We sell garden machines online under several brands and want a robotic lawn mower for family gardens with a buried boundary wire.
We expect 20,000 a year. It is a mid-priced product, so cost matters, but a returned mower costs us more than a better seal.

1. Cuts a strip 220 mm wide and keeps a lawn of up to 1,500 m².
2. The owner sets the cutting height by hand, from 25 mm or lower to 50 mm or higher, in steps of no more than 6 mm.
3. Works 2.5 hours on a charge.
4. Docks by itself on our charging station. Its two contact bars stand 40 mm apart, with their undersides 111 mm above the ground, and give 21.3 V and 3 A.
5. Climbs a 30% slope on grass.
6. No larger than 670 mm long, 490 mm wide and 270 mm high, and no heavier than 12 kg.
7. Lives outdoors in sun and rain and is hosed clean: IPX5. It goes home when it rains.
8. Meets EN 50636-2-107. The blades must lose their drive when someone presses stop, lifts the mower or tips it over.
9. Notices obstacles ahead, and backs off from one that it touches.
10. No louder than 70 dB(A).
11. Goes out assembled, in one carton, and survives a 600 mm drop in it.
12. The owner changes blades and battery with an ordinary screwdriver. Our returns bench must be able to change any motor or circuit board without scrapping a moulding.

The maker will be an appliance firm with its own moulding shop and assembly lines. Its suppliers cover sheet metal, castings, machining, forging, extrusion, wire and tube work, rubber, foam, motors, batteries and electronics.

---

**What the lawn asks**

1. **Climbing sizes the drive.** At 12 kg on 30%, gravity pulls back with 118 N × 0.287 = 34 N. I add 12 N for rolling in grass. Half of 46 N on a 105 mm wheel radius is 2.4 N m per wheel.
2. **Coverage sets the pace.** At 0.36 m/s and 220 mm, the mower sweeps 285 m² an hour. About 2 h of charging follows each 2.5 h of work, so it mows some 13 h a day and sweeps 3,700 m². That is about two and a half passes over 1,500 m².

**Standing and steering on grass**

3. **Two driven rear wheels and two free casters.** The wheels steer by their difference in speed. A steered axle would add a steering drive and its linkage. A single caster would take the space on the centreline that the boundary coils and dock contacts need.
4. **Weight near the driven axle.** I estimate the centre of mass 84 mm ahead of the axle and 118 mm up. Climbing 30% moves the load 35 mm back, so the wheels carry (265 − 49)/265 = 82% and need a grip of 0.30/0.82 = 0.37 against gravity alone, or about 0.5 with the 12 N for rolling.
5. **Wheel drive.** A 42 mm brushless motor and a 100:1 planetary reducer give 3.5 N m rated and 7 N m peak. The reducer takes 8 N m. A shock of three times the wheel's load on that slope is 140 N, 41 mm outside the flange bearing: 5.7 N m on the 12 mm shaft, or 34 MPa. A sintered steel hub takes the torque from the shaft's flats, because flats in the PP wheel would wear.
6. **Caster stems of 8 mm stainless 304.** An upward shock of 80 N on a 35 mm side arm gives 56 MPa. A push of 80 N from ahead is worse: 64.5 mm below the collar pin, it gives 103 MPa before the notch of the pin's 3 mm hole. That notch has to be worked out before release, and may call for a thicker stem.

**Cutting without a heavy blade**

7. **Three loose blades on a disc.** A rigid 220 × 30 × 2 mm steel bar at 2,800 rpm would store about 18 J. Each blade here is 36 × 18 × 0.6 mm and weighs 2.4 g, so it strikes with about 1 J and then swings back. At 2,800 rpm the tips run at 32 m/s; a faster disc would be louder.
8. **Direct drive.** A 50 W motor gives 50/293 = 0.17 N m, against the 0.15 N m that I allow for grass. A belt would add a second shaft to seal. The motor stands in a closed cup on an aluminium plate, which passes its heat to the air over the disc.
9. **Blades well inside the shell.** The tips stay 110 mm inside the mower's sides, for feet. The price is an uncut strip along walls.

**One dial for the whole deck**

10. **A parallelogram of two 100 mm links, and one cam.** The motor, disc and guard rise together and stay level. Vertical slides would clog with clippings. A ball on the upper link, 34.5 mm from its pivot, rests on a helical cam under the dial. The deck of about 1.2 kg loads it with 12 N × 100/34.5 = 35 N.
11. **The cam only holds the deck up.** It can ride over a root and fall back. The dial turns 320° through nine notches: 20 to 60 mm in steps of 5 mm.

**Touching things gently**

12. **A floating shell.** With a fixed shell, the wheels could push a shin as hard as they grip, up to 118 N × 181/265 = 80 N at a grip of 1, before the mower noticed. Here the shell leans 8 mm on four sprung ball posts, and a magnet on it moves over a Hall sensor.
13. **Rubber buffers end a bump from ahead.** At 12 kg and 0.36 m/s it carries 0.8 J; the two buffers take 1.1 J in 4.5 mm. About 3 mm then remains between skirt and tyre. Bumps from the side and rear have no buffers; they need some, unless a sum shows that the shell stops short of the tyres.
14. **Two ultrasonic pods look ahead,** toed in by 20° so that their beams cross about 290 mm in front of the nose.

**Water outside, signals through the wall**

15. **A sealed tub and lid under the shell.** A 3 mm silicone cord is squeezed to 2.15 mm, and the lid's twelve screws stand outside it. Stop and bump work by magnets through the closed lid, and lift through the rubber caps over the caster stems. Lip seals close the wheel shafts, an O-ring seals the height spindle's chimney to the lid, and a membrane lets the tub breathe.
16. **Stop and a lift off both casters don't depend on software.** The stop button, both casters hanging for 0.4 s, or a missing shell cuts the motor supply in hardware, and a latch holds it off until start is pressed. Tipping does, as it can leave a caster on the ground: the processor opens the same switch when an inertial sensor on the main board reads 25° of tilt. A 30% slope is 17°, and the mower goes over soonest backward, at atan(84/118) = 35°. A lift by the rear grip or one side leaves a caster down too, and on level ground the rear wheels would hang 265 × sin 25° = 112 mm up before that cut. Before release, tests must show that the sensor can also tell a small lift from a 30% slope; if it can't, the rear wheels need lift switches, and their drives some drop to work them.

**Energy and docking**

17. **A 20 V, 5 Ah pack.** Its five cells in series average about 18 V, so it holds 90 Wh, or 2.5 h at an average of 36 W. All motors at rated load together would empty it in about an hour.
18. **Sprung bronze tongues meet the station's bars.** Their crests stand at 112.4 mm, so a bar at 111 mm presses them 1.4 mm of their 2.5 mm stroke.

**Leads that move**

19. The cutter's lead lies in an S, 148 mm long between its grommets, so that 40 mm of lift bends it gently. The lid's ribbon is folded so that the lid lifts 150 mm. The shell's lead unplugs at the lid.

**Making**

- Moulded, because 20,000 a year pays for tools, and ribs, bosses and snaps then cost no extra work. A thermoformed shell would need all of these added.
  - ASA: top cover, console, pods, rear panel, stop button, dial, dial plate and wheel caps, for sun.
  - PP: skirt, wheel cores and rollers, for knocks.
  - PC-ABS: tub, lid, hatch and front cover.
  - Glass-filled nylon: flanges, links, brackets and disc. Glass-filled PP: guard.
  - Acetal: cam, post balls, post bases and spring seats.
  - PC: light strip.
  - TPE treads, moulded over the cores, and dial cap; TPU post sockets; EPDM bellows.
- Stamped: blades, motor plate, contacts.
- Cold-headed: link pins, posts, blade screws.
- Turned: disc hub. Sintered: wheel hubs. Bent: caster stems. Coiled: the springs of posts, stop button and dial.
- Made by an electronics supplier: the circuit boards; the light board comes cast in clear resin.
- Die-cut: gasket, pad, film, window.
- Bought: motors, reducers, battery, bearings, seals, transducers, magnets, buffers, grommets, fasteners.

**Assembly**

1. Press bushes and the battery socket into the tub.
2. Build the wheel drives and screw them into its sides.
3. Fit posts, springs and bellows.
4. Build the deck with links and cam; screw it on, clip the cam, tie the lead.
5. Fit casters, front cover and boards.
6. Equip the lid and screw it down; fit the dial.
7. Fit battery and hatch, then the wheels.
8. Join the shell, plug it in and snap it on.
9. Fit disc and blades.

For service, the shell pulls off its posts. The dial comes off before the lid, and the deck stays on its cam clip. Four screws open the battery hatch.

**Check against the brief**

1. Cut: met, 220 mm. 1,500 m²: to be tested; about two and a half passes a day on paper.
2. Height: met, 20 to 60 mm in 5 mm steps. The deck's weight lowers the cut by an estimated 3 to 4 mm, still inside the limits.
3. 2.5 h: to be tested; it rests on the 36 W average and has no margin on paper. An ageing pack would fall short, so it needs cells of more than 2.5 Ah.
4. Docking: contact spacing met, 2 × 20 = 40 mm. Height met as drawn; the tolerances from ground to tongue still have to be summed against 1.4 mm of press and 1.1 mm of spare stroke. A full pack at 21 V leaves the charging diode, switch and shunt 0.3 V, so the charging time has to be worked out; a transistor in the diode's place would shorten it. Homing to be tested.
5. 30% slope: torque met, 3.5 against 2.4 N m. Grip on wet grass to be tested.
6. Size and mass: met, 603 × 444 × 243 mm over the wheel caps and the stop button, and 10.6 kg.
7. IPX5: to be tested. Two electrodes on the lid sense rain.
8. EN 50636-2-107: missed so far, as the blades can keep their drive when the mower is lifted by its rear or one side. The rest, with the cut at 25° of tilt, is to be tested.
9. Obstacles: sensors provided; response to be tested.
10. Noise: to be tested.
11. Drop: to be tested. Each post socket lets go at about 150 N, so the carton must hold the chassis, not the shell.
12. Blades, battery, motors and boards: met; cross-headed screws free the blades and the battery, and every motor and board unscrews. Potted into its strip, the light board would scrap that moulding with it. So the resin is cast round the board alone, and two screws hold the board in the strip. The light has to cross a 0.3 mm air gap between resin and strip, so its brightness has to be tested.
The price is not costed.

Some changes named above are not in the model yet: a way to notice a small lift by the rear or one side, battery cells of more than 2.5 Ah and, if their sums call for them, side and rear buffers and a thicker caster stem. The boards are drawn without their components, and so without the inertial sensor.

The weakest spot is the cam. When the deck falls from full height, I estimate that only 0.6 mm of ramp remains outside the ball, so the ramp must be made wider. The S in the cutter's lead also depends on its length being tied within 4 mm, so the lead needs a mark for the tie.

design.py (build123d, millimetres) builds the pieces and their assembly, and ends with product, the parts list, where each made piece names the folder of its shop programs. Its other words: bodies: what moves as one, the first standing still; joins: how the copies of a body hold; joints: a tree, each at 0 in the pose drawn; stops: copies that meet at the end of a range; loops: pins that close a linkage; couples: gears, screws, belts and cables; followers: pushed along until they touch; rolls: how it runs on the floor; springs: their two ends; cables: drawn only; order: each copy with the way it comes from, and how far; show: about six seconds of the product at work; along: threaded on before the wire is fixed; bends: pressed aside as the other moves; yearly: how many are made in a year; spec: the ratings, loads, sizes and flows of such a product; drives: what moves each axis; unit: two parts of one bought reducer or screw. Part 1 of 4:

FILE: design.py
"""Robotic lawn mower, 220 mm cut. The rear axle lies at y = 0 and the nose points to -y."""

import math
from functools import cache

from build123d import *


# ---------------------------------------------------------------- shell: character lines
# Each line runs over the left half, from the nose to the tail, through the same 22 stations.
SKIN = 3.5  # wall of the shell's mouldings
SEAM_GAP, LAP_GAP, FLANGE = 0.4, 0.8, 2.2  # each moulding has a flange under the next
HEM_Z = 48  # lower edge of the skirt
SKIRT_LINES = [
    # hem (x, y), lip and fender crease, valley and shoulder, seam with the cover, two crowns, flange width
    ((0, -451), (0, -450, 63), (0, -446, 70), (0, -431, 164), 0, 3, 8),
    ((36, -450), (36, -449, 63), (35, -445, 70), (33, -430, 163), 0, 3, 8),
    ((63, -447), (63, -446, 63), (62, -442, 71), (59, -430, 156), 0, 2, 8),
    ((89, -441), (88, -440, 64), (87, -436, 73), (82, -432, 132), 0, 0, 9),
    ((124, -429), (123, -428, 66), (120, -423, 76), (116, -420, 128), 0, 0, 10),
    ((161, -404), (160, -403, 68), (157, -399, 78), (154, -396, 131), 0, 0, 10),
    ((189, -368), (188, -367, 70), (184, -364, 80), (181, -362, 136), 0, 0, 10),
    ((205, -329), (204, -329, 72), (200, -327, 82), (196, -326, 137), 0, 0, 16),
    ((213, -287), (212, -287, 74), (208, -287, 84), (205, -292, 119), 0, 0, 34),
    ((217, -235), (215, -240, 76), (211, -243, 86), (207, -249, 118), 0, 0, 40),
    ((219, -182), (213, -195, 82), (206, -202, 94), (201, -209, 125), 0, 0, 40),
    ((220, -140), (207, -163, 116), (191, -175, 134), (183, -179, 155), 1, 0, 26),
    ((220, -105), (201, -136, 163), (171, -146, 181), (162, -147, 190), 2, 0, 10),
    ((220, -70), (197, -93, 205), (161, -99, 212), (151, -100, 214), 3, 0, 10),
    ((219, -30), (195, -38, 230), (156, -43, 228), (146, -45, 229), 2, 0, 10),
    ((217, 25), (194, 23, 230), (149, 17, 230), (140, 15, 231), 1, 0, 10),
    ((208, 85), (187, 74, 205), (137, 62, 227), (129, 58, 229), -1, 0, 10),
    ((178, 122), (164, 109, 182), (114, 90, 225), (108, 84, 227), -2, 0, 10),
    ((126, 141), (120, 134, 176), (76, 102, 224), (69, 96, 226), 1, 0, 9),
    ((80, 149), (78, 143, 167), (52, 105, 224), (54, 87, 229), 4, 0, 8),
    ((40, 153), (39, 147, 164), (27, 107, 224), (29, 82, 231), 5, 0, 8),
    ((0, 154), (0, 148, 163), (0, 107, 224), (0, 82, 231), 5, 0, 8),
]
COVER_LINES = [
    # two handles that round the shoulder        seam with the console
    ((0, -418, 175), (0, -390, 182), (0, -367, 186)),
    ((33, -417, 174), (32, -389, 181), (32, -366, 186)),
    ((59, -418, 168), (58, -388, 179), (58, -362, 187)),
    ((83, -428, 158), (84, -390, 173), (82, -354, 190)),
    ((115, -418, 163), (105, -381, 179), (93, -340, 202)),
    ((152, -393, 170), (127, -358, 184), (101, -321, 211)),
    ((178, -359, 175), (143, -326, 188), (107, -297, 215)),
    ((193, -323, 176), (151, -295, 192), (111, -272, 217)),
    ((202, -287, 171), (155, -263, 196), (114, -245, 219)),
    ((203, -246, 168), (154, -231, 201), (117, -217, 221)),
    ((193, -207, 166), (150, -198, 207), (116, -190, 223)),
    ((168, -177, 183), (137, -170, 214), (108, -165, 225)),
    ((145, -143, 208), (119, -136, 223), (93, -130, 228)),
    ((132, -96, 222), (110, -92, 229), (88, -88, 230)),
    ((127, -43, 231), (107, -42, 233), (87, -40, 232)),
    ((122, 13, 233), (103, 12, 234), (84, 10, 234)),
    ((112, 51, 232), (95, 43, 234), (78, 36, 235)),
    ((94, 72, 230), (80, 60, 233), (66, 48, 235)),
    ((62, 82, 230), (55, 67, 233), (49, 53, 236)),
    ((47, 76, 232), (40, 65, 234), (33, 55, 236)),
    ((25, 73, 233), (21, 65, 235), (17, 56, 236)),
    ((0, 73, 233), (0, 65, 235), (0, 56, 236)),
]
CONSOLE_LINES = [
    # brow            top of the well    foot of the well
    ((0, -355, 209), (0, -303, 217), (0, -274, 203)),
    ((30, -354, 209), (24, -302, 217), (19, -273, 203)),
    ((55, -350, 209), (44, -299, 217), (36, -271, 203)),
    ((75, -342, 210), (59, -292, 218), (50, -266, 203)),
    ((87, -330, 212), (70, -282, 219), (60, -259, 203)),
    ((95, -315, 214), (77, -268, 220), (66, -249, 203)),
    ((101, -294, 217), (83, -253, 221), (69, -238, 203)),
    ((105, -270, 219), (86, -238, 222), (71, -226, 203)),
    ((108, -244, 220), (88, -222, 222), (72, -213, 203)),
    ((111, -217, 222), (89, -204, 223), (73, -199, 203)),
    ((110, -191, 224), (88, -186, 224), (73, -183, 203)),
    ((103, -167, 226), (85, -165, 226), (72, -163, 203)),
    ((89, -131, 229), (80, -130, 229), (70, -129, 203)),
    ((85, -88, 231), (78, -88, 231), (69, -88, 203)),
    ((84, -40, 233), (77, -40, 233), (69, -40, 203)),
    ((81, 9, 235), (74, 7, 235), (66, 2, 207)),
    ((75, 34, 236), (69, 29, 236), (61, 22, 210)),
    ((64, 45, 236), (60, 39, 236), (53, 31, 212)),
    ((48, 50, 237), (46, 43, 237), (41, 34, 212)),
    ((33, 52, 237), (31, 45, 237), (28, 35, 212)),
    ((17, 53, 237), (16, 46, 237), (14, 36, 212)),
    ((0, 53, 237), (0, 46, 237), (0, 36, 212)),
]
ARCH = [(-123, 40), (-122.5, 70), (-121, 107), (-109, 160), (-73, 203), (-26, 222), (22, 221), (62, 203), (95, 175), (120, 165), (160, 161)]  # (y, z); its front edge leans back to leave the mould
NOSE_SLOT = [(47, 79, 8), (60, 97, 10), (51, 123, 8)]  # (x, z, radius)
VENTS = [  # (y, z, radius)
    [(-302, 139, 1), (-285, 128, 4), (-268, 128, 1), (-274, 142, 1)],
    [(-268, 142, 1), (-262, 128, 1), (-237, 131, 1), (-240, 146, 1)],
    [(-234, 146, 1), (-231, 132, 1), (-211, 135, 8), (-196, 151, 1)],
]
PANEL_NOTCH = [(111, 150, 1), (108, 168, 8), (94, 196, 14), (40, 202, 200)]  # (x, z, radius)
PANEL_PLAN = [(131, 90, 1), (128, 143, 24), (0, 158, 880)]  # (x, y, radius) at its lower edge
PANEL_RECESS = [(116, 151, 6), (114, 90, 8), (98, 90, 7), (88, 110, 7)]  # (x, z, radius)
PANEL_Z, PANEL_STEP = (69, 160), 3
PANEL_SIDE = [(105, 160.8), (118, 120), (134, 69.5), (160, 68.8), (160, 159.8)]  # (y, z)
PANEL_SCREWS = [(104, 120, 160), (40, 112, 189)]  # (x, y, top of the ear)
COVER_SCREWS = [(34, -419), (138, -92), (128, 14), (87, 79)]
TABS = [(0, -408, 0, 167, 5), (78, -410, 10, 151, 16), (133, -381, 36, 141, 6), (149, -351, 60, 150, 12), (181, -269, 90, 150, 6), (178, -228, 90, 159, 10)]  # the cover's snap tabs: x, y, turn, top of the skirt's ear, depth of its root
TAB, TAB_BARB, EAR_T = (16, 6, 1.8), (6, 0.7), 2.5  # width, depth and wall of a tab; width and height of its barb
SKIRT_RIBS = [(191, -130, 180), (197, -244, 140)]  # inner edge, y, top
HOOD_CREASE = [(82, -361, 0.8), (82, -375, 1.3), (81, -390, 1.1), (80, -404, 0.6), (79, -416, 0.1)]  # x, y, height
TAIL_PAD = ([(52, 70, 2), (52, 112, 2)], 0.9)  # plan and height of the raised cap on the tail
CONSOLE_SCREWS = [(101, -288), (110, -205), (36, 51)]
CUP_DEPTH = 14  # a screw's seat under the outer face
LIGHT_W, LIGHT_Z, LIGHT_H = 146, 198, 7
LIGHT_ARC = [(0, -361), (45, -358), (74, -349)]
LIGHT_BEZEL = (2, 1)  # width and depth of the rebate round the lens
LIGHT_SCREW, LIGHT_SHELF = (58, -329), 2.5
LIGHT_TRAY, LIGHT_TRAY_Z, LIGHT_WALL = [(51, -350, 4), (51, -318, 4)], 181.5, 1.8  # the light board is screwed into it
RIB_PITCH, RIB_DEPTH, RIB_ANGLE, RIB_END = 4.5, 0.6, 125, -243
BADGE, BADGE_H = [(0, -339, 300), (50, -334, 2), (59, -319, 2), (0, -324, 300)], 0.6
POD_AT, POD_TOE, POD_EYE_Z = (145, -341), 20, 198
POD_ROWS = [(150, 0, 84, 22), (182, 1, 74, 19), (199, 2, 60, 16), (208, 3, 49, 12), (212, 6, 40, 6)]  # z, front, back, half width
POD_SCREWS, POD_LEAD, POD_LEAD_HOLE = (27, 44), 16, 10  # behind the face; the hole passes the lead's sealed plug
BUMP_MAGNET = (0, -304, 172)
GATE_LANDS = {  # x, y and z spans of the small flat that each gate is trimmed to
    "cover": ((205.5, 207.2), (-264, -252), (118.2, 121)), "console": ((-4.5, 4.5), (-366.9, -364.5), (186.6, 188.7)),
    "pod": ((20.4, 22.3), (66.2, 69.2), (164, 165.6)), "stop": ((-2.3, 2.3), (-38, -37), (209, 210.6)),
}


# ---------------------------------------------------------------- fastenings
SCREW, SMALL = 4.2, 2.9  # thread-forming screws
PILOT = {SCREW: 3.3, SMALL: 2.3}
CLEAR = {SCREW: 4.8, SMALL: 3.4}
BOSS = {SCREW: 8.4, SMALL: 6}
PCB = 1.6

# ---------------------------------------------------------------- chassis
WALL = 3.5
PART_Z, FLOOR_Z, RIM_Z = 108, 96, 140  # parting, underside and rim of the tub
TUB_PLAN = [(70, -364, 12), (74, -316, 12), (160, -312, 16), (160, -258, 16), (122, -226, 20), (122, 50, 14), (84, 60, 12), (84, 104, 12)]
NOSE_BLOCK, NOSE_Z = [(66, -360, 9), (66, -301, 9)], 72
KEEL, KEEL_Z = [(41, -312, 9), (41, -251, 10)], 76
SUMP, SUMP_Z = [(81, 27, 9), (81, 100, 9)], 63
BAY, BAY_Z = [(63, 38, 4), (63, 88, 4)], 136
DECK_WELL, WELL_Z = [(0, -236, 0), (44, -236, 4), (44, -269, 4), (77, -269, 4), (77, -136, 6), (44, -128, 8), (44, -76, 10)], 156
GRIP = (57, 120, 130, 80)  # half width, front, back, lower edge
TUB_FINS, FIN_Z = (73, 96), 40
SKID = (109, 121, -20, 28, 64)  # x span, y span and lowest point of the wedge under each gearmotor
FLOOR_POCKET = (51, 69, -287, -273, 106)  # x span, y span and roof
LID_Z, DECK_Z, PLINTH_Z = 168, 198, 205  # the three tiers of the lid
LID_DECK, PLINTH = [(92, -286, 24), (92, 54, 24)], [(60, -118, 14), (60, 44, 14)]
LIP_Z, CORD_D, CORD_ROOM = 136, 3, 2.15
CORD_NIBS = [(8, 9.25), (12.05, 13.3)]  # inward from each lid screw: they keep the cord in its channel while the lid is turned over
LID_SCREWS = [(52, -373), (169, -285), (131, -205), (131, -125), (131, -45), (70, 113)]
HATCH_SCREWS, HATCH_FIN_PITCH, GASKET_T, GASKET_ROOM = [(72, 36), (72, 90)], 21, 4, 2.7
HATCH_PAN, HATCH_Z = [(66, 35, 7), (66, 91, 7)], 52
GASKET_BAND = (0.5, 5)  # closed-cell sponge outside the bay, which squeezes with 0.3 N a millimetre
HATCH_LIP = (58, 1.4, 74)  # half length, distance from the bay's wall and top of the two lips that stiffen the hatch
BATTERY, BATTERY_AT, PAD, PAD_T = (108, 44, 76), (-6, 63), (50, 20, 4), 6  # 5S2P pack of 18650 cells
FRONT_PAN, FRONT_Z, FRONT_SCREW = [(36, -376, 6), (36, -313, 14)], 62, (21, -328)
FRONT_EAR = (42, -369)
FUNNEL, FUNNEL_Z = [(62, -408, 4), (36, -374, 4), (36, -358, 4)], (95, 114)
FUNNEL_MOUTH = -402
CONTACT_AT, CONTACT_W, CONTACT_T = (20, -378, 107), 12, 0.3
CONTACT_HEEL, CONTACT_LEGS, CONTACT_BENDS, CONTACT_R = 5, (19, 8, 3), (35, -70), 1.2
CONTACT_STOP = (14, 1.3)  # a stud so far ahead of the screw and so far under the tongue ends its 2.5 mm stroke
GROMMETS = {"cutter": (44, -205, WELL_Z), "charge": (0, -344, NOSE_Z)}
GROMMET_D, LEAD_D, WIRE_D, TWIN_PITCH = 18, 6, 2.2, 3.6  # a hole passes its lead's plugs, and a split grommet then closes it
TIE_W = 2.5  # a cable tie behind the grommet takes the pull on the cutter's lead
LEAD_BOW = (28, 28)  # run and rise of each bow in the S that the cutter's lead makes between its grommets
LEAD_DOME, DOME_Z = [(24, -165, 8), (24, -100, 8)], 170  # in the well's roof: it takes the upper bow when the deck is up
BATTERY_HOLE, BATTERY_PLUG = (55, 79), (12, 24)  # diameter and length of the plug
SHELL_HOLE, SHELL_PLUG, SHELL_LEAD_D, POD_LEAD_D = (62, -297), (14, 22), 3.5, 2  # the shell's lead ends in a sealed plug on the lid
COMBS, COMB_X = (-205, -110), 108  # slotted ribs that hold the leads along the tub's sides
BREATHER = (-50, 80)

# ---------------------------------------------------------------- wheel drives
AXLE_Z, WHEEL_R, TREAD_X, TREAD_W = 105, 105, 152, 66
TYRE_R, RIM_R, TREAD_LIP = 95, (93, 91), 1.5  # the rim inside and outside the web; the tread wraps both its ends
LUGS, LUG_ROWS, LUG, TREAD_RIB = 24, 3, (6, 1.6), (1.6, 0.8)  # root and tip of a lug; width and height of the rib between two rows
WHEEL_PHASE = -4
WEB_Z, HUB_Z, HUB_D = 46, 27, 27  # along the axle from the inner edge of the tread
HUB_HEX, HUB_COLLAR, WHEEL_WASHER = 19, 3, (9, 28, 3)  # the steel hub inside it
SHAFT_D, SHAFT_SEAT_D, SHAFT_FLATS, SHAFT_THREAD, SHAFT_END = 12, 10, 8, 8, 216  # the nut (8 N m) draws the hub against the step
CAP_R, CAP_Z, CAP_WALL, SPOKES = 86.7, (54, 66, 70), 2.5, 5
BARB, BARB_ARC = 0.6, 12  # one behind each spoke, with a 45 degree back so that the cap can be prised off
SOCKET_X, SOCKET_W, SOCKET_BORE, SOCKET_PITCH = 137, 56, 46, 41
TROUGH_X, TROUGH_R = 30, 26
GEAR_D, GEAR_L, MOTOR_L, GEAR_PCD, GEAR_PILOT, GEAR_RATIO = 42, 48, 50, 35, 22, 100
FLANGE_T, AXLE_BEARING, SEAL = 4, (12, 24, 6), (25, 5)  # bearing 6901; outside and width of its lip seal

# ---------------------------------------------------------------- casters
SWIVEL, TRAIL, ROLLER_R, ROLLER_W = (136, -287), 22, 42.5, 56
ROD_D, ROD_BEND, ROD_SIDE, ROD_Z, ROD_TOP, ROD_END = 8, 10, 35, 92, 150, 29
ROLLER_HUB, CASTER_WELL, CASTER_TURNS = 23, 49, (-30, 100)
COLLAR, ROD_PIN = (16, 8), (3, 16, 14)  # DIN 705 B8; spring pins through the stem: diameter, length in the collar and over the tower
TOWER_Z, BUSH, DROP = (113, 129), (12, 7, 16, 2), 12  # flanged bush: outside, length, flange, its thickness
TOWER_D, TOWER_CAP = 18, (17.5, 35, 1.2)  # bore, depth and wall of the cap that seals the tower

# ---------------------------------------------------------------- cutting deck, drawn at a 40 mm cut
CUT_Z, LIFT, DISC_Y = 40, 20, -120
DISC_R, PIVOT_R, HUB_PCD, DISC_PHASE = 93, 83, 24, -80
BLADE, BLADE_HOLE, BLADE_EYE, BLADE_BEVEL = (36, 18, 0.6), 6.4, 9, 20
SHOULDER, BLADE_HEAD, BLADE_THREAD = (6, 1.2), (10, 2.6), 6
INSERT, INSERT_WAIST, INSERT_BOSS = (7, 9, 1.6, 7.8), (5.6, 3, 5), 13  # across flats, length, depths of its counterbore and its thread; its groove
DISH_Z, DISC_T, CUTTER_SHAFT = 9, 3, 8  # heights are above the blades
PLATE_Z, GUARD_R, GUARD_FRONT, GUARD_TOE = 20, 126, -106, (-66, 30, 42)  # toe: where the rim turns in, radius, angle
GUARD_SECTION = [(-4, 23.5), (1.5, 23.5), (7.7, 7.3), (9.5, 6), (12.8, 6), (14.2, 7.3), (14.7, 12), (18, 12), (17.8, 5.5), (14.5, 2.5), (8.5, 2.5), (4.8, 5.2), (-0.9, 20), (-4, 20)]
GUARD_BEAD = (62, 3, 1.2)  # place, width and height of the step across the guard
CUTTER_MOTOR, CUTTER_PCD, CUP_Z = (52, 45), 42, 73
MOTOR_PLATE, MOTOR_PLATE_PCD = (100, 3), 84  # it passes the motor's 12 W of loss to the air that the disc drives, at a rise of 27 K
CUTTER_RING, CUTTER_JOURNAL, CUTTER_KEY, CUTTER_NUT = (52, 2.5), 10, (2, 8), (6, 10, 5.2)  # O-ring; shaft in its bearings; key DIN 6885; nut ISO 4032
DISC_BOSS = 15
FINGER_ARM, FINGER_D = 34.5, 7  # the ball on the upper link that rests on the height cam, at the inner edge of its ramp: load and swing move it outward
LINK_BAR_Z = 9  # top of the cross bar that carries it, over the link's pivots
LINK_X, LINK_Y, LINK_L, LINK_Z, LINK_W = 60, -252, 100, (86, 122), 12
PIN_D, PIN_GROOVE, PIN_HEAD, FORK = 6, 5, (10, 2), (13, 20.4)  # fork: inside and outside
PIN_FIT, PIN_EYE = PIN_D - 0.09, PIN_D + 0.2  # a pin is pressed into its fork, and only the link turns on it
PIN_SHIFT = (-0.09, 0.09)  # the deck's weight pushes the lower link and pulls the upper one: their pins stand closer and wider by the play, so the blades lie level
BRACKET_EAR = (26, 9)

# ---------------------------------------------------------------- height setting
DIAL_Y, DIAL_R, DIAL_Z, FLUTES, DIAL_CAP_R = -194, 32, (204, 224), 40, 22
DIAL_TURN, DIAL_STEPS = 320, 9
CAM_Z, CAM_R, DRUM_R, NECK_D, SPINDLE_D, SPINDLE_TOP = 102, (23.5, 27.5), 15, 16, 12, 212
CHIMNEY, CHIMNEY_RING, CAM_CLIP = (21, 184, 188), (18, 2), (10, 20, 1.2)  # diameter, shoulder and top; its O-ring; the E-clip DIN 6799 that hangs the cam on it
CHIMNEY_RIB_Z, CHIMNEY_RIB_T = 172, 2.2  # a rib from the well's front wall to the dome keeps the chimney upright under the deck
DIAL_PLATE, PLATE_T, SCALE_R = [(46, -64, 22), (46, 60, 22)], 2.5, 42
DETENT_R, DETENT_BALL, DETENT_SPRING, DETENT_STROKE, PLATE_SCREW_R = 19, 5, 14, 1.3, 25
DIAL_STOP, DIAL_RIB = (25, 28), 2.8  # radii of the lug on the plate, thickness of the rib that meets it

# ---------------------------------------------------------------- controls and boards
STOP_BASE, STOP_TOP, STOP_Z = [(40, -38, 3), (37, 19, 7)], [(23, -35, 3), (29, 11, 7)], (209, 243)
STOP_WAIST, STOP_FACET = ([(25, -35.7, 3), (31, 13, 7)], 235), (5, 2.5)  # where its wings begin; run and fall of the facet on its rear edge
STOP_AT, STOP_STEM, STOP_TOWER_Z, STOP_MAGNET = (0, -12), 16.6, 235, (17, 0)  # its stem slides in a tower on the lid
STOP_PIN, STOP_PIN_AT = (4, 20), (17, 214)  # driven in from behind, it runs in a window of the tower; y of its head, and z
KEYPAD, KEYPAD_Y, FILM_T = (92, 58, 7), -79, 0.25
KEY_D, SWITCH_H, KEY_GAP = 14, 9.5, 0.2  # the film spans a hole over each switch
WINDOW, PANE, WINDOW_Y, KEY_Y, KEY_PITCH = (74, 20, 5), (79, 25, 7.5), -92, -66, 19
RAIN_PIN = (6, 32)
BOARDS = {  # size, hole pitch
    "main": ((130, 120), (116, 108)), "display": ((100, 54), (92, 46)), "loop": ((108, 34), (64, 24)),
    "hall": ((40, 20), (32, 0)), "light": ((96, 25), (86, 0)),
}
MAIN_AT, DISPLAY_AT, LOOP_AT = (0, -6, 147), (0, -82, PLINTH_Z - KEY_GAP - SWITCH_H - PCB), (0, -322, 85)
HALL_SENSOR, HALL_Z = 5, (156.5, 193.5)  # the sensor lies ahead of the board's middle; heights under the lid's lowest and highest tier
HALL_AT = [(x, y + HALL_SENSOR, z) for x, y, z in [*((s * (SWIVEL[0] - 4), SWIVEL[1], HALL_Z[0]) for s in (1, -1)), (*BUMP_MAGNET[:2], HALL_Z[0]), (*STOP_MAGNET, HALL_Z[1])]]
PLUGS = {  # the middle of each socket's mouth on its board
    "main": {"battery": (34, 60), "left wheel": (65, 22), "right wheel": (-65, 22), "charge": (65, -38), "loop": (-65, -38), "cutter": (20, -53), "cutter sensors": (38, -55), "display": (-24, -52)},
    "display": {"main": (-24, -6), "left lift": (40, 5), "right lift": (-41, 9), "bump": (2, -19), "stop": (22, 4), "rain": (0, 17), "shell": (24, -19)},
    "loop": {"main": (-14, 9)}, "hall": {"lead": (0, 10)}, "light": {"shell": (0, 7), "left pod": (34, 7), "right pod": (-34, 7)},
}

# ---------------------------------------------------------------- shell posts
POSTS = [(104, -347, 35, 98), (114, 88, 125, 84)]  # x, y, turn of the oval base, lower edge of the outrigger
OUTRIGGERS = [[(62, -360, 4), (96, -376, 14), (134, -346, 14), (126, -310, 4), (62, -310, 4)], [(76, 43, 4), (119, 43, 4), (146, 73, 16), (111, 123, 16), (76, 99, 4)]]
BALL_Z, BALL_D, POST_D, FLOAT = (98, 170), (12, 11), 6, 8  # lower and upper ball
BASE, BASE_PITCH = (44, 26, 9), 30
POST_SPRING, SEAT_Z, SOCKET_D, SOCKET_H = (22, 2.2), 142, 17, (4.5, 10)
BUFFER, BUFFER_Z = (16, 20, 8, 3), 177.5  # head, its length, neck and its length: the front tubes meet two of them after the float, and they take a bump of 1.1 J in 4.5 mm
BELLOWS_R, BELLOWS_FOLDS, BELLOWS_T = (13.5, 16.5), 5, 1.2


# ---------------------------------------------------------------- drafted features
def both(half):
    """An outline from its left half, counter-clockwise."""
    return half + [(-p[0], *p[1:]) for p in half[::-1] if p[0]]


def pairs(points):
    return [(s * p[0], *p[1:]) for p in points for s in (1, -1)]


def grid(at, pitch):
    return sorted({(at[0] + sx * pitch[0] / 2, at[1] + sy * pitch[1] / 2) for sx in (1, -1) for sy in (1, -1)})


def polar(r, angle, at=(0, 0)):
    return at[0] + r * math.cos(math.radians(angle)), at[1] + r * math.sin(math.radians(angle))


def rectangle(x0, x1, y0, y1, r=0):
    return [(x0, y0, r), (x1, y0, r), (x1, y1, r), (x0, y1, r)]


def outline(corners, z=0.0, inset=0.0):
    """A wire through counter-clockwise corners (x, y, radius), moved inward by inset."""
    runs = []
    for a, b, c in zip(corners[-1:] + corners[:-1], corners, corners[1:] + corners[:1]):
        u, v = Vector(b[0] - a[0], b[1] - a[1]).normalized(), Vector(c[0] - b[0], c[1] - b[1]).normalized()
        turn = math.atan2(u.cross(v).Z, u.dot(v))
        if abs(turn) < 1e-6:
            continue
        tip = Vector(b[0], b[1], z) + Vector(-u.Y - v.Y, u.X + v.X) * (inset / (1 + u.dot(v)))
        r = max(b[2] - math.copysign(1, turn) * inset, 0.3) if len(b) > 2 and b[2] else 0
        leg = r * math.tan(abs(turn) / 2)
        runs.append([tip - u * leg, tip + (v - u).normalized() * (r / math.cos(turn / 2) - r), tip + v * leg] if r else [tip])
    edges = []
    for run, after in zip(runs, runs[1:] + runs[:1]):
        edges += [Edge.make_three_point_arc(*run)] * (len(run) > 1) if len(run) > 1 else []
        edges.append(Edge.make_line(run[-1], after[0]))
    return Wire(edges)


def prism(corners, z0, z1, inset=0.0, draft=1.0, edge=0.0, true_at=None, on=Plane.XY):
    """The outline drawn from z0 to z1, narrowing by its draft; it is true to size at z0 or true_at. edge rounds the far end."""
    lean, start = math.tan(math.radians(draft)) * math.copysign(1, z1 - z0), z0 if true_at is None else true_at
    if draft:
        solid = Solid.make_loft([outline(corners, z, inset + (z - start) * lean) for z in (z0, z1)], ruled=True)
    else:
        solid = Solid.extrude(Face(outline(corners, z0, inset)), (0, 0, z1 - z0))
    if edge > 0:
        solid = solid.fillet(edge, [e for e in solid.edges() if abs(e.start_point().Z - z1) + abs(e.end_point().Z - z1) < 1e-4])
    return on.location * solid


def post(at, z0, z1, d, draft=0.75, on=Plane.XY):
    """A round boss or core pin from z0 to z1, d across at z1 and wider at its root."""
    root, place = d / 2 + abs(z1 - z0) * math.tan(math.radians(draft)), Plane((at[0], at[1], z0), x_dir=(1, 0, 0), z_dir=(0, 0, z1 - z0))
    return on.location * (Solid.make_cone(root, d / 2, abs(z1 - z0), place) if draft else Solid.make_cylinder(d / 2, abs(z1 - z0), place))


def hole(at, z0, z1, d, on=Plane.XY):
    return post(at, z0, z1, d, 0, on)


def rib(a, b, z0, z1, t=1.8, draft=0.6, on=Plane.XY):
    """A rib from a to b in plan, t thick at its free edge z1."""
    n = Vector(a[1] - b[1], b[0] - a[0]).normalized() * (t / 2)
    return prism([(p[0] + s * n.X, p[1] + s * n.Y) for p, s in ((a, -1), (b, -1), (b, 1), (a, 1))], z0, z1, draft=draft, true_at=z1, on=on)


def section(points, on=Plane.XZ):
    """A face from (radius, height) corners, for a revolve about z."""
    return on.location * Face(Wire.make_polygon([(*p, 0) for p in points]))


def flatted(d, across, z0, z1):
    """A drafted core pin with a flat square to x; true to size at z1."""
    return (post((0, 0), z0, z1, d, 0.55) & prism(rectangle(-d, across - d / 2, -d, d), z0, z1, draft=0.55, true_at=z1)).solid()


def crush_ribs(at, z0, z1, d, count):
    """Straight ribs in a drafted, oversize bore, which a part of diameter d crushes by 0.1."""
    return [Pos(at[0], at[1]) * Rot(0, 0, 360 * k / count) * prism(rectangle(d / 2 - 0.1, d / 2 + 1, -0.5, 0.5), z0, z1, draft=0) for k in range(count)]


def hexagon(across):
    return [polar(across / math.sqrt(3), 60 * k) for k in range(6)]


SIDE = Plane.YZ  # (y, z) drawn along x
FRONT = Plane.XZ  # (x, z) drawn along -y


def mirrored(solids):
    return [*solids, *(s.mirror(Plane.YZ) for s in solids)]


# ---------------------------------------------------------------- surfacing
# A line is a list of points over the left half; a band is a list of lines that one smooth face runs through.
def slopes(points):
    """Slopes of the cubic spline through a line that leaves and meets the centre plane squarely."""
    m = [Vector(points[1].X, 0, 0), *(Vector() for _ in points[2:]), Vector(-points[-2].X, 0, 0)]
    for _ in range(12):
        for i in range(1, len(points) - 1):
            m[i] = ((points[i + 1] - points[i - 1]) * 3 - m[i - 1] - m[i + 1]) / 4
    return m


def line(points):
    """The stations of a line, with a point halfway between each two."""
    p = [Vector(q) for q in points]
    m = slopes(p)
    return [q for i in range(len(p) - 1) for q in (p[i], (p[i] + p[i + 1]) / 2 + (m[i] - m[i + 1]) / 8)] + [p[-1]]


def between(values):
    """A value for each point of a line, from one for each station."""
    return [v for a, b in zip(values, values[1:]) for v in (a, (a + b) / 2)] + [values[-1]]


def blend(handles, t):
    """The line at t (one value, or one for each point) across a Bezier band."""
    n, ts = len(handles) - 1, t if isinstance(t, list) else [t] * len(handles[0])
    return [sum((h[i] * (math.comb(n, k) * s**k * (1 - s) ** (n - k)) for k, h in enumerate(handles)), Vector()) for i, s in enumerate(ts)]


def normals(handles, t):
    """Outward normals along that line."""
    across = blend([[b - a for a, b in zip(p, q)] for p, q in zip(handles, handles[1:])], t)
    return [m.cross(a).normalized() for m, a in zip(slopes(blend(handles, t)), across)]


def sunk(handles, t, depth):
    """That line, moved under the surface."""
    return [p - n * depth for p, n in zip(blend(handles, t), normals(handles, t))]


def crowned(a, b, crowns):
    """Handles of a band from line a to line b that bulges by a crown at each station."""
    return [a, sunk_by([a, b], 0.5, [-2 * c for c in between(crowns)]), b]


def sunk_by(handles, t, depths):
    return [p - n * d for p, n, d in zip(blend(handles, t), normals(handles, t), depths)]


def along(handles, mm, end=0):
    """The values of t that lie mm (one value, or one for each point) inside the start or the end of a band."""
    a, b = (handles[-1], handles[-2]) if end else handles[:2]
    mms = mm if isinstance(mm, list) else [mm] * len(a)
    return [abs(end - d / ((q - p).length * (len(handles) - 1))) for p, q, d in zip(a, b, mms)]


def surface(patches, depth=0.0, start=0.0, stop=1.0):
    """Bands at a depth under neighbouring patches, mitred at their creases; start and stop trim the first and the last."""
    count, bands = len(patches[0][0]), []
    for k, handles in enumerate(patches):
        t0, t1 = (t if isinstance(t, list) else [t] * count for t in (start if k == 0 else 0.0, stop if k == len(patches) - 1 else 1.0))
        steps = 2 * len(handles) - 2 if len(handles) > 2 else 1
        bands.append([sunk(handles, [a + (b - a) * j / steps for a, b in zip(t0, t1)], depth) for j in range(steps + 1)])
    for k in range(len(patches) - 1):
        crease = [p - (a + b) * (depth / (1 + a.dot(b))) for p, a, b in zip(patches[k][-1], normals(patches[k], 1), normals(patches[k + 1], 0))]
        for band, at in ((bands[k], -1), (bands[k + 1], 0)):
            shift, last = [c - p for c, p in zip(crease, band[at])], len(band) - 1
            band[:] = [[p + s * (j / last if at else 1 - j / last) for p, s in zip(row, shift)] for j, row in enumerate(band)]
            band[at] = crease
    return bands


def curve(points):
    ends = [Vector(points[1].X, 0, 0), Vector(-points[-2].X, 0, 0)]
    return Edge.make_spline(points, ends, parameters=list(range(len(points))), scale=False)


def level(points, z, grow=0.0):
    """A line laid flat at height z, and widened by grow."""
    flat = [Vector(p.X, p.Y, z) for p in points]
    middle = Vector(0, (flat[0].Y + flat[-1].Y) / 2, z)
    return [p + (p - middle).normalized() * grow for p in flat]


def sewn(bands, closed=False):
    """The solid under bands and their mirror images. Ruled faces link the bands; the run closes on itself, or its two flat ends are capped."""
    links = [[a[-1], b[0]] for a, b in zip(bands, bands[1:] + bands[:1] * closed) if (a[-1][0] - b[0][0]).length + (a[-1][20] - b[0][20]).length > 1e-6]
    faces = [Shell.make_loft([Wire([curve(row)]) for row in band], ruled=len(band) == 2).face() for band in bands + links if len(band) > 1]
    faces += [f.mirror(Plane.YZ) for f in faces]
    if not closed:
        faces += [Face(Wire([edge := curve(row), edge.mirror(Plane.YZ)])) for row in (bands[0][0], bands[-1][-1])]
    return Solid(Shell(faces))


def backward(bands):
    return [band[::-1] for band in bands[::-1]]


@cache
def patches():
    """The patches of the skirt, the top cover and the console."""
    hem = line([(*row[0], HEM_Z) for row in SKIRT_LINES])
    lip, valley, seam = (line([row[k] for row in SKIRT_LINES]) for k in (1, 2, 3))
    low, high, rim = (line([row[k] for row in COVER_LINES]) for k in range(3))
    brow, well, foot = (line([row[k] for row in CONSOLE_LINES]) for k in range(3))
    skirt = [[hem, lip], crowned(lip, valley, [row[4] for row in SKIRT_LINES]), crowned(valley, seam, [row[5] for row in SKIRT_LINES])]
    return skirt, [[seam, low, high, rim]], [[rim, brow], [brow, well], [well, foot]]


def flange_band(last, upper, widths, depth):
    """A band at a depth under the next moulding, mitred to the last patch of this one."""
    steps = 2 * len(upper) - 3
    band = [sunk(upper, [t * j / steps for t in along(upper, widths)], depth) for j in range(steps + 1)]
    shift = [p - (a + b) * (depth / (1 + a.dot(b))) - q for p, q, a, b in zip(upper[0], band[0], normals(last, 1), normals(upper, 0))]
    return [[p + s * (1 - j / steps) for p, s in zip(row, shift)] for j, row in enumerate(band)]


def lapped(own, upper, widths, start=0.0):
    """Outer and inner bands of a moulding that ends in a flange under the next one."""
    sink, steps, under = SKIN + LAP_GAP, 2 * len(upper) - 3, flange_band(own[-1], upper, widths, SKIN + LAP_GAP + FLANGE)
    top = [sunk(upper, [t * j / steps for t in along(upper, widths)], sink) for j in range(steps + 1)]
    inner = surface(own, SKIN, start, [max(t, 0.5) for t in along(own[-1], 4.5, end=1)])
    return surface(own, 0, start) + [top, [under[-1]]], inner + [under]


@cache
def bands():
    """Outer and inner bands of the three sculpted mouldings."""
    skirt, cover, console = patches()
    outer, inner = lapped(skirt, cover[0], between([row[6] for row in SKIRT_LINES]))
    inner[0][0] = level(inner[0][0], HEM_Z)
    gap = along(console[0], SEAM_GAP)
    return {
        "skirt": (outer, inner),
        "cover": lapped(cover, console[0], 3, along(cover[0], SEAM_GAP)),
        "console": (surface(console, 0, gap), surface(console, SKIN, gap)),
    }


@cache
def wall(name):
    outer, inner = bands()[name]
    if outer[-1][-1] == inner[-1][-1]:
        outer = outer[:-1]
    return sewn(outer + backward(inner), closed=True)


@cache
def inside_skirt():
    """All that lies under the middle of the skirt's wall and of its flange."""
    skirt, cover, _ = patches()
    middle = surface(skirt, SKIN / 2, stop=[max(t, 0.6) for t in along(skirt[-1], 2.5, end=1)])
    flange = flange_band(skirt[-1], cover[0], between([max(25, row[6] + 12) for row in SKIRT_LINES]), SKIN + LAP_GAP + FLANGE / 2)
    return sewn([[level(middle[0][0], 10)], *middle, flange, [level(flange[-1], 238, -30)]])


@cache
def under_cover(depth=0.0):
    """All that lies deeper than this under the cover's outer face."""
    band = surface(patches()[1], depth, along(patches()[1][0], SEAM_GAP))[0]
    return sewn([[level(band[0], 100, 10)], band, [level(band[-1], 245, -20)]])


@cache
def under_console(depth):
    """All that lies deeper than this under the console's brow and top."""
    brow, top = surface(patches()[2][:2], depth)
    return sewn([[level(brow[0], 140, 7)], brow, top, [level(top[-1], 195, -20)]])


@cache
def under_skin(name, x, y, depth):
    """The plane that lies at a depth under the outer face of a moulding, at a place in plan."""
    point, normal = max(wall(name).find_intersection_points(Axis((x, y, 0), (0, 0, 1))), key=lambda hit: hit[0].Z)
    return Plane(point - normal * depth, z_dir=normal)


def hanging(name, at, z, d, depth=SKIN / 2, draft=0.75):
    """A boss that hangs from a moulding down to z."""
    return post(at, under_skin(name, *at, 0).origin.Z + 20, z, d, draft).split(under_skin(name, *at, depth), Keep.BOTTOM)


def seat_z(name, at):
    return round(under_skin(name, *at, 0).origin.Z) - CUP_DEPTH


def cups(upper, places, size, play=0.0):
    """The screw cups on a flange under the moulding named, and the pockets and holes in them."""
    rims = [hanging(upper, at, seat_z(upper, at) - 2.5, BOSS[size] + 5, SKIN + LAP_GAP + 0.8) for at in places]
    pockets = [post(at, seat_z(upper, at) + 20, seat_z(upper, at), BOSS[size] + 1 + play) for at in places]
    return rims, pockets + [hole(at, seat_z(upper, at) + 1, seat_z(upper, at) - 2.5, CLEAR[size] + play) for at in places]


def bosses(name, places, size):
    """The bosses of a moulding that stand in those cups, and their pilot holes."""
    return [hanging(name, at, seat_z(name, at), BOSS[size]) for at in places], [hole(at, seat_z(name, at), seat_z(name, at) + (11.3 if size == SCREW else 9), PILOT[size]) for at in places]


# ---------------------------------------------------------------- shell
def shell_socket(name, at):
    """The tube that takes a post socket, and its bore round the boss that the socket is screwed to."""
    foot, top = BALL_Z[1] - SOCKET_H[0], BALL_Z[1] + SOCKET_H[1]
    tube, bore = hanging(name, at, foot, SOCKET_D + 4.5, draft=0.55), post(at, top, 250, SOCKET_D - 2.6, 0.55) - post(at, 251, top, BOSS[SMALL] - 0.4, 0.55)
    roofs = [under_skin(name, *at, SKIN + 0.3)]
    if name == "skirt":  # it reaches from the steep tail in under the cover's edge
        (x, y), s = at, math.copysign(1, at[0])
        tube = post(at, 250, foot, SOCKET_D + 4.5, 0.55) & inside_skirt()
        roofs = [under_skin(name, x + 4 * s, y + 6, SKIN + 0.3), under_skin("cover", x - 6 * s, y - 9, SKIN + LAP_GAP + 1)]
    for roof in roofs:
        bore = bore.split(roof, Keep.BOTTOM)
    return tube, [hole(at, foot, top, SOCKET_D), hole(at, top, top + 9, PILOT[SMALL]), bore]


def tab_plane(x, y, turn, z, _):
    """On top of a tab's ear, with y pointing inward, the way of its barb."""
    return Plane((x, y, z), x_dir=(*polar(1, turn), 0), z_dir=(0, 0, 1))


def all_round(solids):
    """From a solid for each of the left half's tabs, those of the whole shell."""
    return [*solids, *(s.mirror(Plane.YZ) for s in solids[1:])]


EAR_PLAN = rectangle(-TAB[0] / 2 - 4, TAB[0] / 2 + 4, -45, TAB[1] / 2 + 2.2, 1)


def skirt_ear(tab):
    """A shelf on two cheeks inside the skirt's flange. The bar inside its window bends as the barb passes."""
    on, (width, depth, _), edge = tab_plane(*tab), TAB, EAR_PLAN[2][1]
    root = prism(EAR_PLAN, 0, -tab[4], on=on) - under_cover(SKIN + LAP_GAP + FLANGE + 0.9)
    slope = prism([(-45, -30), (edge, -EAR_T), (edge, 0), (-45, 0)], -20, 20, draft=0, on=Plane(on.origin, on.y_dir, on.x_dir))
    cheeks = [rib((u, -44), (u, edge - 2), -1, -30, 1.4, 0.55, on) & slope for u in (width / 2 + 2.4, -width / 2 - 2.4)]
    ear = (prism(EAR_PLAN, 0, -EAR_T, on=on) + [root, *cheeks]) & inside_skirt()
    return ear - prism(rectangle(-width / 2, width / 2, -depth / 2, depth / 2), 1, -EAR_T - 8, -0.15, 0, on=on)


def cover_tab(tab):
    """A channel that fits the ear's window, with a barb under the ear and two webs that stand on it."""
    on, (width, depth, t), (barb_w, barb) = tab_plane(*tab), TAB, TAB_BARB
    x, y, catch = width / 2, depth / 2, -EAR_T - 0.1
    channel = lambda outer, inner: [(-x, outer), (t - x, outer), (t - x, y - t), (x - t, y - t), (x - t, outer), (x, outer), (x, inner), (-x, inner)]
    webs = prism(channel(-45, y + barb), 50, 0, draft=0.55, true_at=0, on=on) & under_cover(SKIN / 2)
    hook = prism([(y - 1, catch - 3.4), (y - 0.1, catch - 3.4), (y + barb, catch - 0.6), (y + barb, catch), (y - 1, catch)], -barb_w / 2, barb_w / 2, draft=0, on=Plane(on.origin, on.y_dir, on.x_dir))
    return webs + [prism(channel(-y, y), 0, catch - 3.4, draft=1, on=on), hook]


def barb_room(tab):
    """The notch over a tab's barb, which a lifter in the core forms."""
    return prism(rectangle(-TAB_BARB[0] / 2, TAB_BARB[0] / 2, TAB[1] / 2 - 0.3, TAB[1] / 2 + 2), -EAR_T - 0.1, 0, draft=0, on=tab_plane(*tab))


def gate_land(name, on=Plane.XY):
    xs, ys, zs = GATE_LANDS[name]
    return prism(rectangle(*xs, *ys), *zs, draft=0, on=on)


def arch():
    """The wheel arches and the skirt's rear edge, right across."""
    points = [Vector(0, y, z) for y, z in ARCH]
    ends = [points[-1], Vector(0, points[-1].Y, 20), Vector(0, points[0].Y, 20), points[0]]
    return Solid.extrude(Face(Wire([Edge.make_spline(points), *(Edge.make_line(a, b) for a, b in zip(ends, ends[1:]))])), (500, 0, 0)).moved(Pos(-250, 0, 0))


def panel_notch(inset=0.0):
    return prism(both(PANEL_NOTCH), -112, -170, inset, draft=0, on=FRONT)


def nose_slot():
    return prism(both(NOSE_SLOT), 520, 425, true_at=440, on=FRONT)


def skirt_features():
    """What is added to the skirt's wall, what the cavity takes out, and what the core takes out."""
    rims, pockets = cups("cover", pairs(COVER_SCREWS), SCREW, 0.6)
    tubes = [shell_socket("skirt", at[:2]) for at in pairs(POSTS[1:])]
    ears = [hanging("skirt", (x, y), z, BOSS[SCREW], draft=0.5) for x, y, z in pairs(PANEL_SCREWS)]
    pilots = [hole((x, y), z, z + 11, PILOT[SCREW]) for x, y, z in pairs(PANEL_SCREWS)]
    pilots += [post((x, y), z + 11, under_skin("skirt", x, y, 0).origin.Z - 4, PILOT[SCREW] - 0.5, 0.55) for x, y, z in pairs(PANEL_SCREWS)]
    ribs = [rib((x, y), (230, y), top, HEM_Z + 6, 1.2, 0.55) & prism([(x, top), (x + 2, top - 40), (215, HEM_Z + 6), (230, HEM_Z + 6), (230, top)], 100, 300, draft=0, on=FRONT) & inside_skirt() for x, y, top in SKIRT_RIBS]
    added = rims + [t for t, _ in tubes] + ears + all_round([skirt_ear(tab) for tab in TABS]) + mirrored(ribs)
    return added + [tail_pad()], pockets, [b for _, bores in tubes for b in bores] + pilots


def tail_pad():
    (plan, height), band = TAIL_PAD, patches()[0][2:]
    return sewn(surface(band, -height, 0.1, 0.97) + backward(surface(band, 1, 0.1, 0.97)), closed=True) & prism(both(plan), 200, 250, draft=0)


def make_skirt():
    added, pockets, bores = skirt_features()
    with BuildPart() as skirt:
        add(wall("skirt"))
        add([arch(), panel_notch(), nose_slot()], mode=Mode.SUBTRACT)
        add(added)
        add(pockets + bores, mode=Mode.SUBTRACT)
    return skirt.part


def pod_plane(side=1):
    """Origin under the pod's face, y running back along it."""
    return Plane((side * POD_AT[0], POD_AT[1], 0), x_dir=(*polar(1, -side * POD_TOE), 0), z_dir=(0, 0, 1))


def pod_spot(back, side=1):
    p = pod_plane(side).from_local_coords((0, back, 0))
    return round(p.X, 1), round(p.Y, 1)


def pod_seat(at):
    return round(under_skin("cover", *at, 0).origin.Z) - 6.5


def vents():
    return [prism(corners, 250, 178, true_at=200, on=SIDE) for corners in VENTS]

def cover_features():
    """What is added to the cover's wall, what the cavity takes out, and what the core takes out."""
    rims, pockets = cups("console", pairs(CONSOLE_SCREWS), SMALL)
    rims[-2:] = [rim.split(under_skin("console", x, y - 10, SKIN + SEAM_GAP), Keep.BOTTOM) for rim, (x, y) in zip(rims[-2:], pairs(CONSOLE_SCREWS[-1:]))]
    studs, pilots = bosses("cover", pairs(COVER_SCREWS), SCREW)
    tubes = [shell_socket("cover", at[:2]) for at in pairs(POSTS[:1])]
    spots = [pod_spot(back, side) for back in POD_SCREWS for side in (1, -1)]
    pads = [hanging("cover", at, pod_seat(at), 7) for at in spots]
    holes = [hole(at, pod_seat(at), 215, CLEAR[SMALL]) for at in spots] + [hole(pod_spot(POD_LEAD, side), 170, 215, POD_LEAD_HOLE) for side in (1, -1)]
    added = rims + studs + [t for t, _ in tubes] + pads + all_round([cover_tab(tab) for tab in TABS]) + mirrored([hood_crease()])
    return added, pockets + holes, pilots + [b for _, bores in tubes for b in bores]


def hood_crease():
    """A sharp ridge from the console's corner toward the nose: steep on its inner side, and fading outward."""
    sections = []
    for x, y, height in HOOD_CREASE:
        corners = [(x - 3, 0.5), (x - 1, 1.8), (x + 8, 1.8), (x + 10, 0.5), (x, -height)]
        sections.append(Wire.make_polygon([under_skin("cover", u, y, 0).origin - Vector(0, 0, depth) for u, depth in corners]))
    return Solid.make_loft(sections)


def make_top_cover():
    added, pockets, bores = cover_features()
    with BuildPart() as cover:
        add(wall("cover"))
        add(added + [gate_land("cover")])
        add(mirrored(vents()) + pockets + bores, mode=Mode.SUBTRACT)
    return cover.part


def light_slot(inset=0.0, back=339):
    corners = rectangle(-LIGHT_W / 2, LIGHT_W / 2, LIGHT_Z - LIGHT_H / 2, LIGHT_Z + LIGHT_H / 2, LIGHT_H / 2 - 0.4)
    return prism(corners, 400, back, inset, 0.7, true_at=357, on=FRONT)


def light_opening():
    """The slot for the lens, and the rebate round it."""
    return light_slot() + (light_slot(-LIGHT_BEZEL[0]) - under_console(LIGHT_BEZEL[1]))


def console_grooves():
    """The ribbing of the front panel: slanted grooves round a plain badge field."""
    top = patches()[2][1]
    outer, inner = ([p for p in blend(top, t) if p.Y < RIB_END] for t in (0.1, 0.9))
    half = [(round(p.X, 3), p.Y) for p in outer + inner[::-1]]
    field = Face(Wire.make_polygon([(x, y, 0) for x, y in both(half)])) - Face(outline(both(BADGE)))
    way, grooves = Vector(*polar(1, RIB_ANGLE)), []
    for k in range(-22, 23):
        middle = Vector(0, BADGE[0][1]) + Vector(-way.Y, way.X) * (k * RIB_PITCH)
        for edge in Compound(Edge.make_line(middle - way * 150, middle + way * 150).intersect(field) or []).edges():
            if edge.length > 4:
                a, b = (under_skin("console", p.X, p.Y, RIB_DEPTH).origin for p in (edge @ 0, edge @ 1))
                along_groove = Plane(a, x_dir=b - a, z_dir=(b - a).cross(Vector(0, 0, 1).cross(b - a)))
                grooves.append(prism(rectangle(0, (b - a).length, -1.1, 1.1), 2, 0, draft=8, on=along_groove))
    return grooves


def console_features():
    """What hangs under the console, and the holes in it."""
    studs, pilots = bosses("console", pairs(CONSOLE_SCREWS), SMALL)
    studs += [hanging("console", at, LIGHT_Z, BOSS[SMALL]) for at in pairs([LIGHT_SCREW])]
    pilots += [hole(at, LIGHT_Z, LIGHT_Z + 10, PILOT[SMALL]) for at in pairs([LIGHT_SCREW])]
    at, foot = BUMP_MAGNET[:2], BUMP_MAGNET[2]
    mast = hanging("console", at, foot, 13.5, draft=0.5).split(under_skin("console", at[0], at[1] + 6, SKIN / 2), Keep.BOTTOM)
    return studs + [mast], pilots + [hole(at, foot, foot + 3, 10.1), post(at, foot + 3, 213, 8, 0.5)]


def make_console():
    added, bores = console_features()
    with BuildPart() as console:
        add(wall("console"))
        add(added + [gate_land("console")])
        add((prism(both(BADGE), 205, 220, 0.8, 0) & under_console(-BADGE_H)) - under_console(1.5))
        add([light_opening(), *bores, *console_grooves()], mode=Mode.SUBTRACT)
    return console.part


def light_plan(back, crown=0.0):
    """The front of the light strip in plan, moved back by some millimetres, and closed behind; it falls back by its crown above and below."""
    wires = []
    for z, fall in ((LIGHT_Z - 10, crown), (LIGHT_Z, 0), (LIGHT_Z + 10, crown)):
        points = [Vector(x, y + back + fall, z) for x, y in [(-x, y) for x, y in LIGHT_ARC[:0:-1]] + LIGHT_ARC]
        tail = [points[-1], Vector(points[-1].X, -300, z), Vector(points[0].X, -300, z), points[0]]
        wires.append(Wire([Edge.make_spline(points), *(Edge.make_line(a, b) for a, b in zip(tail, tail[1:]))]))
    return Solid.make_loft(wires, ruled=True)


LIGHT_BOARD_AT = (0, (LIGHT_TRAY[0][1] + LIGHT_TRAY[1][1]) / 2, LIGHT_Z - LIGHT_SHELF - 3 - PCB)


LIGHT_BOARD_SCREWS = grid(LIGHT_BOARD_AT, BOARDS["light"][1])


def light_bosses():
    """Two bosses that reach through the strip's roof, for the light board's screws."""
    return [post(at, LIGHT_Z - sink, z, BOSS[SMALL]) for at in LIGHT_BOARD_SCREWS for sink, z in ((1, LIGHT_BOARD_AT[2] + PCB), (2, LIGHT_Z + 4.5))]


def light_room(foot, play=0.0):
    return prism(both(LIGHT_TRAY), foot, LIGHT_Z - LIGHT_SHELF - play, LIGHT_WALL - 0.2 + play, 0.6, true_at=LIGHT_TRAY_Z)


def make_light_strip():
    low, (x, y) = LIGHT_Z - LIGHT_SHELF, LIGHT_SCREW
    with BuildPart() as strip:
        add(light_slot(0.2) & light_plan(0, 1.2) - light_plan(3, -0.4))
        add(prism(both([(x + 5, -370, 0), (x + 5, y + 5, 4), (LIGHT_TRAY[1][0] - 5, y + 5, 0)]), LIGHT_Z, low) & light_plan(1))  # light guide
        add(prism(both(LIGHT_TRAY), LIGHT_Z, LIGHT_TRAY_Z, draft=0.6))
        add([light_room(LIGHT_TRAY_Z - 1), *(hole(at, low - 1, LIGHT_Z + 1, CLEAR[SMALL]) for at in pairs([LIGHT_SCREW]))], mode=Mode.SUBTRACT)
        add(light_bosses())
        add([hole(at, LIGHT_BOARD_AT[2], LIGHT_Z + 3.2, PILOT[SMALL]) for at in LIGHT_BOARD_SCREWS], mode=Mode.SUBTRACT)
    return strip.part


def pod_body(inset=0.0):
    rows = [(z - inset * (k / (len(POD_ROWS) - 1)) ** 2, front + inset * (1 if k < 4 else 0.5), back - inset, half - inset * (1 if k < 4 else 0.5)) for k, (z, front, back, half) in enumerate(POD_ROWS)]
    return pod_plane().location * Solid.make_loft([outline([(-w, a, 2), (w, a, 2), (w, b, 0.8 * w), (-w, b, 0.8 * w)], z) for z, a, b, w in rows])


def pod_eye(side=1):
    """On the transducer's face, z pointing ahead."""
    frame = pod_plane(side)
    return Plane(frame.from_local_coords((0, 2.2, POD_EYE_Z)), x_dir=frame.x_dir, z_dir=-frame.y_dir)


def pod_eye_hole():
    """The transducer's bore, with a shallow dish round it."""
    return pod_eye().location * Solid.revolve(section([(0, -5), (8.1, -5), (8.1, -0.7), (10.5, -0.5), (12, 3), (12, 90), (0, 90)]), 360, Axis.Z)


def pod_room():
    spots = [pod_spot(back) for back in POD_SCREWS]
    pins = [hole(at, 150, pod_seat(at) + 14, PILOT[SMALL]) + post(at, pod_seat(at) + 14, top, PILOT[SMALL] - 0.4, 0.55) for at, top in zip(spots, (209, 206))]
    return pod_body(2.4) - [post(at, 212, 160, BOSS[SMALL] - 0.4, 0.55) for at in spots] + pins


def make_left_pod():
    with BuildPart() as pod:
        add([pod_body(), gate_land("pod", pod_plane())])
        add(pod_room(), mode=Mode.SUBTRACT)
        add([under_cover(), pod_eye_hole()], mode=Mode.SUBTRACT)
    return pod.part


def make_right_pod():
    with BuildPart() as pod:
        add(make_left_pod())
        mirror(about=Plane.YZ, mode=Mode.REPLACE)
    return pod.part


def panel_body(inset=0.0):
    """The lower part of the rear panel: a raised border round a sunk field."""
    full, field = (prism(both(PANEL_PLAN), PANEL_Z[0] - 1 - inset, PANEL_Z[1] + 2, inset + step, draft=1.5, true_at=PANEL_Z[0]) for step in (0, PANEL_STEP))
    return full - prism(both(PANEL_RECESS[::-1]), -170, -100, -inset, 5, true_at=-146, on=FRONT) + field


def make_rear_panel():
    top, side = PANEL_Z[1], prism(PANEL_SIDE, -150, 150, draft=0, on=SIDE)
    with BuildPart() as panel:
        add(panel_body())
        ledge = prism([(60, top - 2.4), (170, top - 4.2), (170, top + 9), (60, top + 9)], -150, 150, draft=0, on=SIDE) - prism(both([(123, 60, 1), (121, 129, 20), (0, 147, 600)]), top - 9, top + 9, draft=0)
        add(panel_body(SKIN) - ledge, mode=Mode.SUBTRACT)
        add(side, mode=Mode.INTERSECT)
        add(wall("skirt") & (panel_notch(SEAM_GAP) - prism(rectangle(-150, 150, 80, 180), 100, top - 1, draft=0)))
        for x, y, z in pairs(PANEL_SCREWS):  # slotted ears
            ear = prism(rectangle(x - 7, x + 7, z - SKIN, z), -155, 6 - y, draft=0.6, true_at=-y - 4.2, on=FRONT) & (inside_skirt() if z > top else panel_body(2) & side)
            add(ear - prism([(x - 2.6, y - 12), (x + 2.6, y - 12), (x + 2.4, y + 2.4, 2.2), (x - 2.4, y + 2.4, 2.2)], z - 5, z + 1, draft=0))
    return panel.part


# ---------------------------------------------------------------- chassis
def post_plane(x, y, turn, *_):
    """A shell post's axis, with x along its oval base."""
    return Plane((x, y, 0), x_dir=(*polar(1, turn if x > 0 else 180 - turn), 0), z_dir=(0, 0, 1))


def oval(length, width):
    return rectangle(-length / 2, length / 2, -width / 2, width / 2, width / 2 - 1)


def outriggers():
    """The left-hand arms that carry the shell posts."""
    arms = []
    for (x, y, turn, low), plan in zip(POSTS, OUTRIGGERS):
        studs = [post((u, 0), PART_Z - 1, BALL_Z[0], d, on=post_plane(x, y, turn)) for u, d in ((0, BALL_D[0] + 5), (BASE_PITCH / 2, BOSS[SMALL]), (-BASE_PITCH / 2, BOSS[SMALL]))]
        arms += [prism(plan, PART_Z, low, draft=0.6) - prism(plan, low - 1, PART_Z - WALL, 2.4, 0.6), *studs]
    return arms


def tub_body(inset=0.0):
    """The tub as a solid, or the room in it."""
    i, plan = inset, both(TUB_PLAN)
    lean = 0.5 if not i else -0.5
    trough = [Plane((s * (TROUGH_X + i), 0, AXLE_Z), z_dir=(s, 0, 0)).location * Solid.make_cylinder(TROUGH_R - i, 86) for s in (1, -1)]
    below = prism(rectangle(-200, 200, -50, 50), 40, FLOOR_Z + 5, draft=0)
    solids = [
        prism(plan, PART_Z, WELL_Z + 9 if i else RIM_Z, i, lean), prism(plan, PART_Z, FLOOR_Z + i, i, 0.5, edge=5 - i),
        prism(both(NOSE_BLOCK), FLOOR_Z + 5, NOSE_Z + i, i, edge=5 - i), prism(both(KEEL), FLOOR_Z + 5, KEEL_Z + i, i, edge=5 - i),
        prism(both(SUMP), FLOOR_Z + 5, SUMP_Z + i, i), *(t & below for t in trough),
        *mirrored([prism(rectangle(108, TUB_PLAN[4][0] - 0.6, -31, 31, 2), FLOOR_Z + 5, AXLE_Z - SOCKET_W / 2 - 2 + i, i, 0.5)]),
    ]
    x0, x1, front, back, low = SKID
    solids += mirrored([prism(rectangle(x0, x1, front, back, 2), AXLE_Z - 24, low - 2, i, 0.5) & prism([(front - 4, 76 + i), (back - 6, low + i), (back, low + i), (back, 90), (front - 4, 90)], 100, 130, draft=0, on=SIDE)])
    solids += [prism(rectangle(-86, 86, -278, -68), RIM_Z - 5, WELL_Z + 5)] * (not i)  # stock for the well's roof
    wells = [prism(both(DECK_WELL[1:]), 90, WELL_Z + i, -i, 0.6, true_at=FLOOR_Z), prism(both(BAY), SUMP_Z - 1, BAY_Z + i, -i, 0.6)]
    wells += [post(at, 90, PART_Z + i, 2 * (CASTER_WELL + i), 1) for at in pairs([SWIVEL])] + [post(at, PART_Z, TOWER_Z[0] + i, 20 + 2 * i, 3) for at in pairs([SWIVEL])]
    wells += mirrored([prism(rectangle(*FLOOR_POCKET[:4], 2), 90, FLOOR_POCKET[4] + i, -i, true_at=FLOOR_Z)])
    return solids[0].fuse(*solids[1:]).cut(*wells)


def motor_socket():
    """The left gearmotor's tubular seat, with its frame and four screw bosses."""
    root, half = TUB_PLAN[4][0] - 2, SOCKET_W / 2
    frame = prism(rectangle(-half, half, AXLE_Z - half, AXLE_Z + half, 6), root, SOCKET_X - 1, draft=0.6, on=SIDE) - prism(rectangle(-half, half, AXLE_Z - half, AXLE_Z + half, 6), SOCKET_X, root, 1.9, 0.6, on=SIDE)
    return [frame, post((0, AXLE_Z), root, SOCKET_X, SOCKET_BORE + 7, 0.6, SIDE), *(post(at, root, SOCKET_X, BOSS[SCREW] - 0.8, 0.55, SIDE) for at in grid((0, AXLE_Z), (SOCKET_PITCH,) * 2))]


def socket_holes():
    return [hole((0, AXLE_Z), TUB_PLAN[4][0] - 5, SOCKET_X + 1, SOCKET_BORE, SIDE), *(hole(at, SOCKET_X - 16, SOCKET_X + 1, PILOT[SCREW], SIDE) for at in grid((0, AXLE_Z), (SOCKET_PITCH,) * 2))]
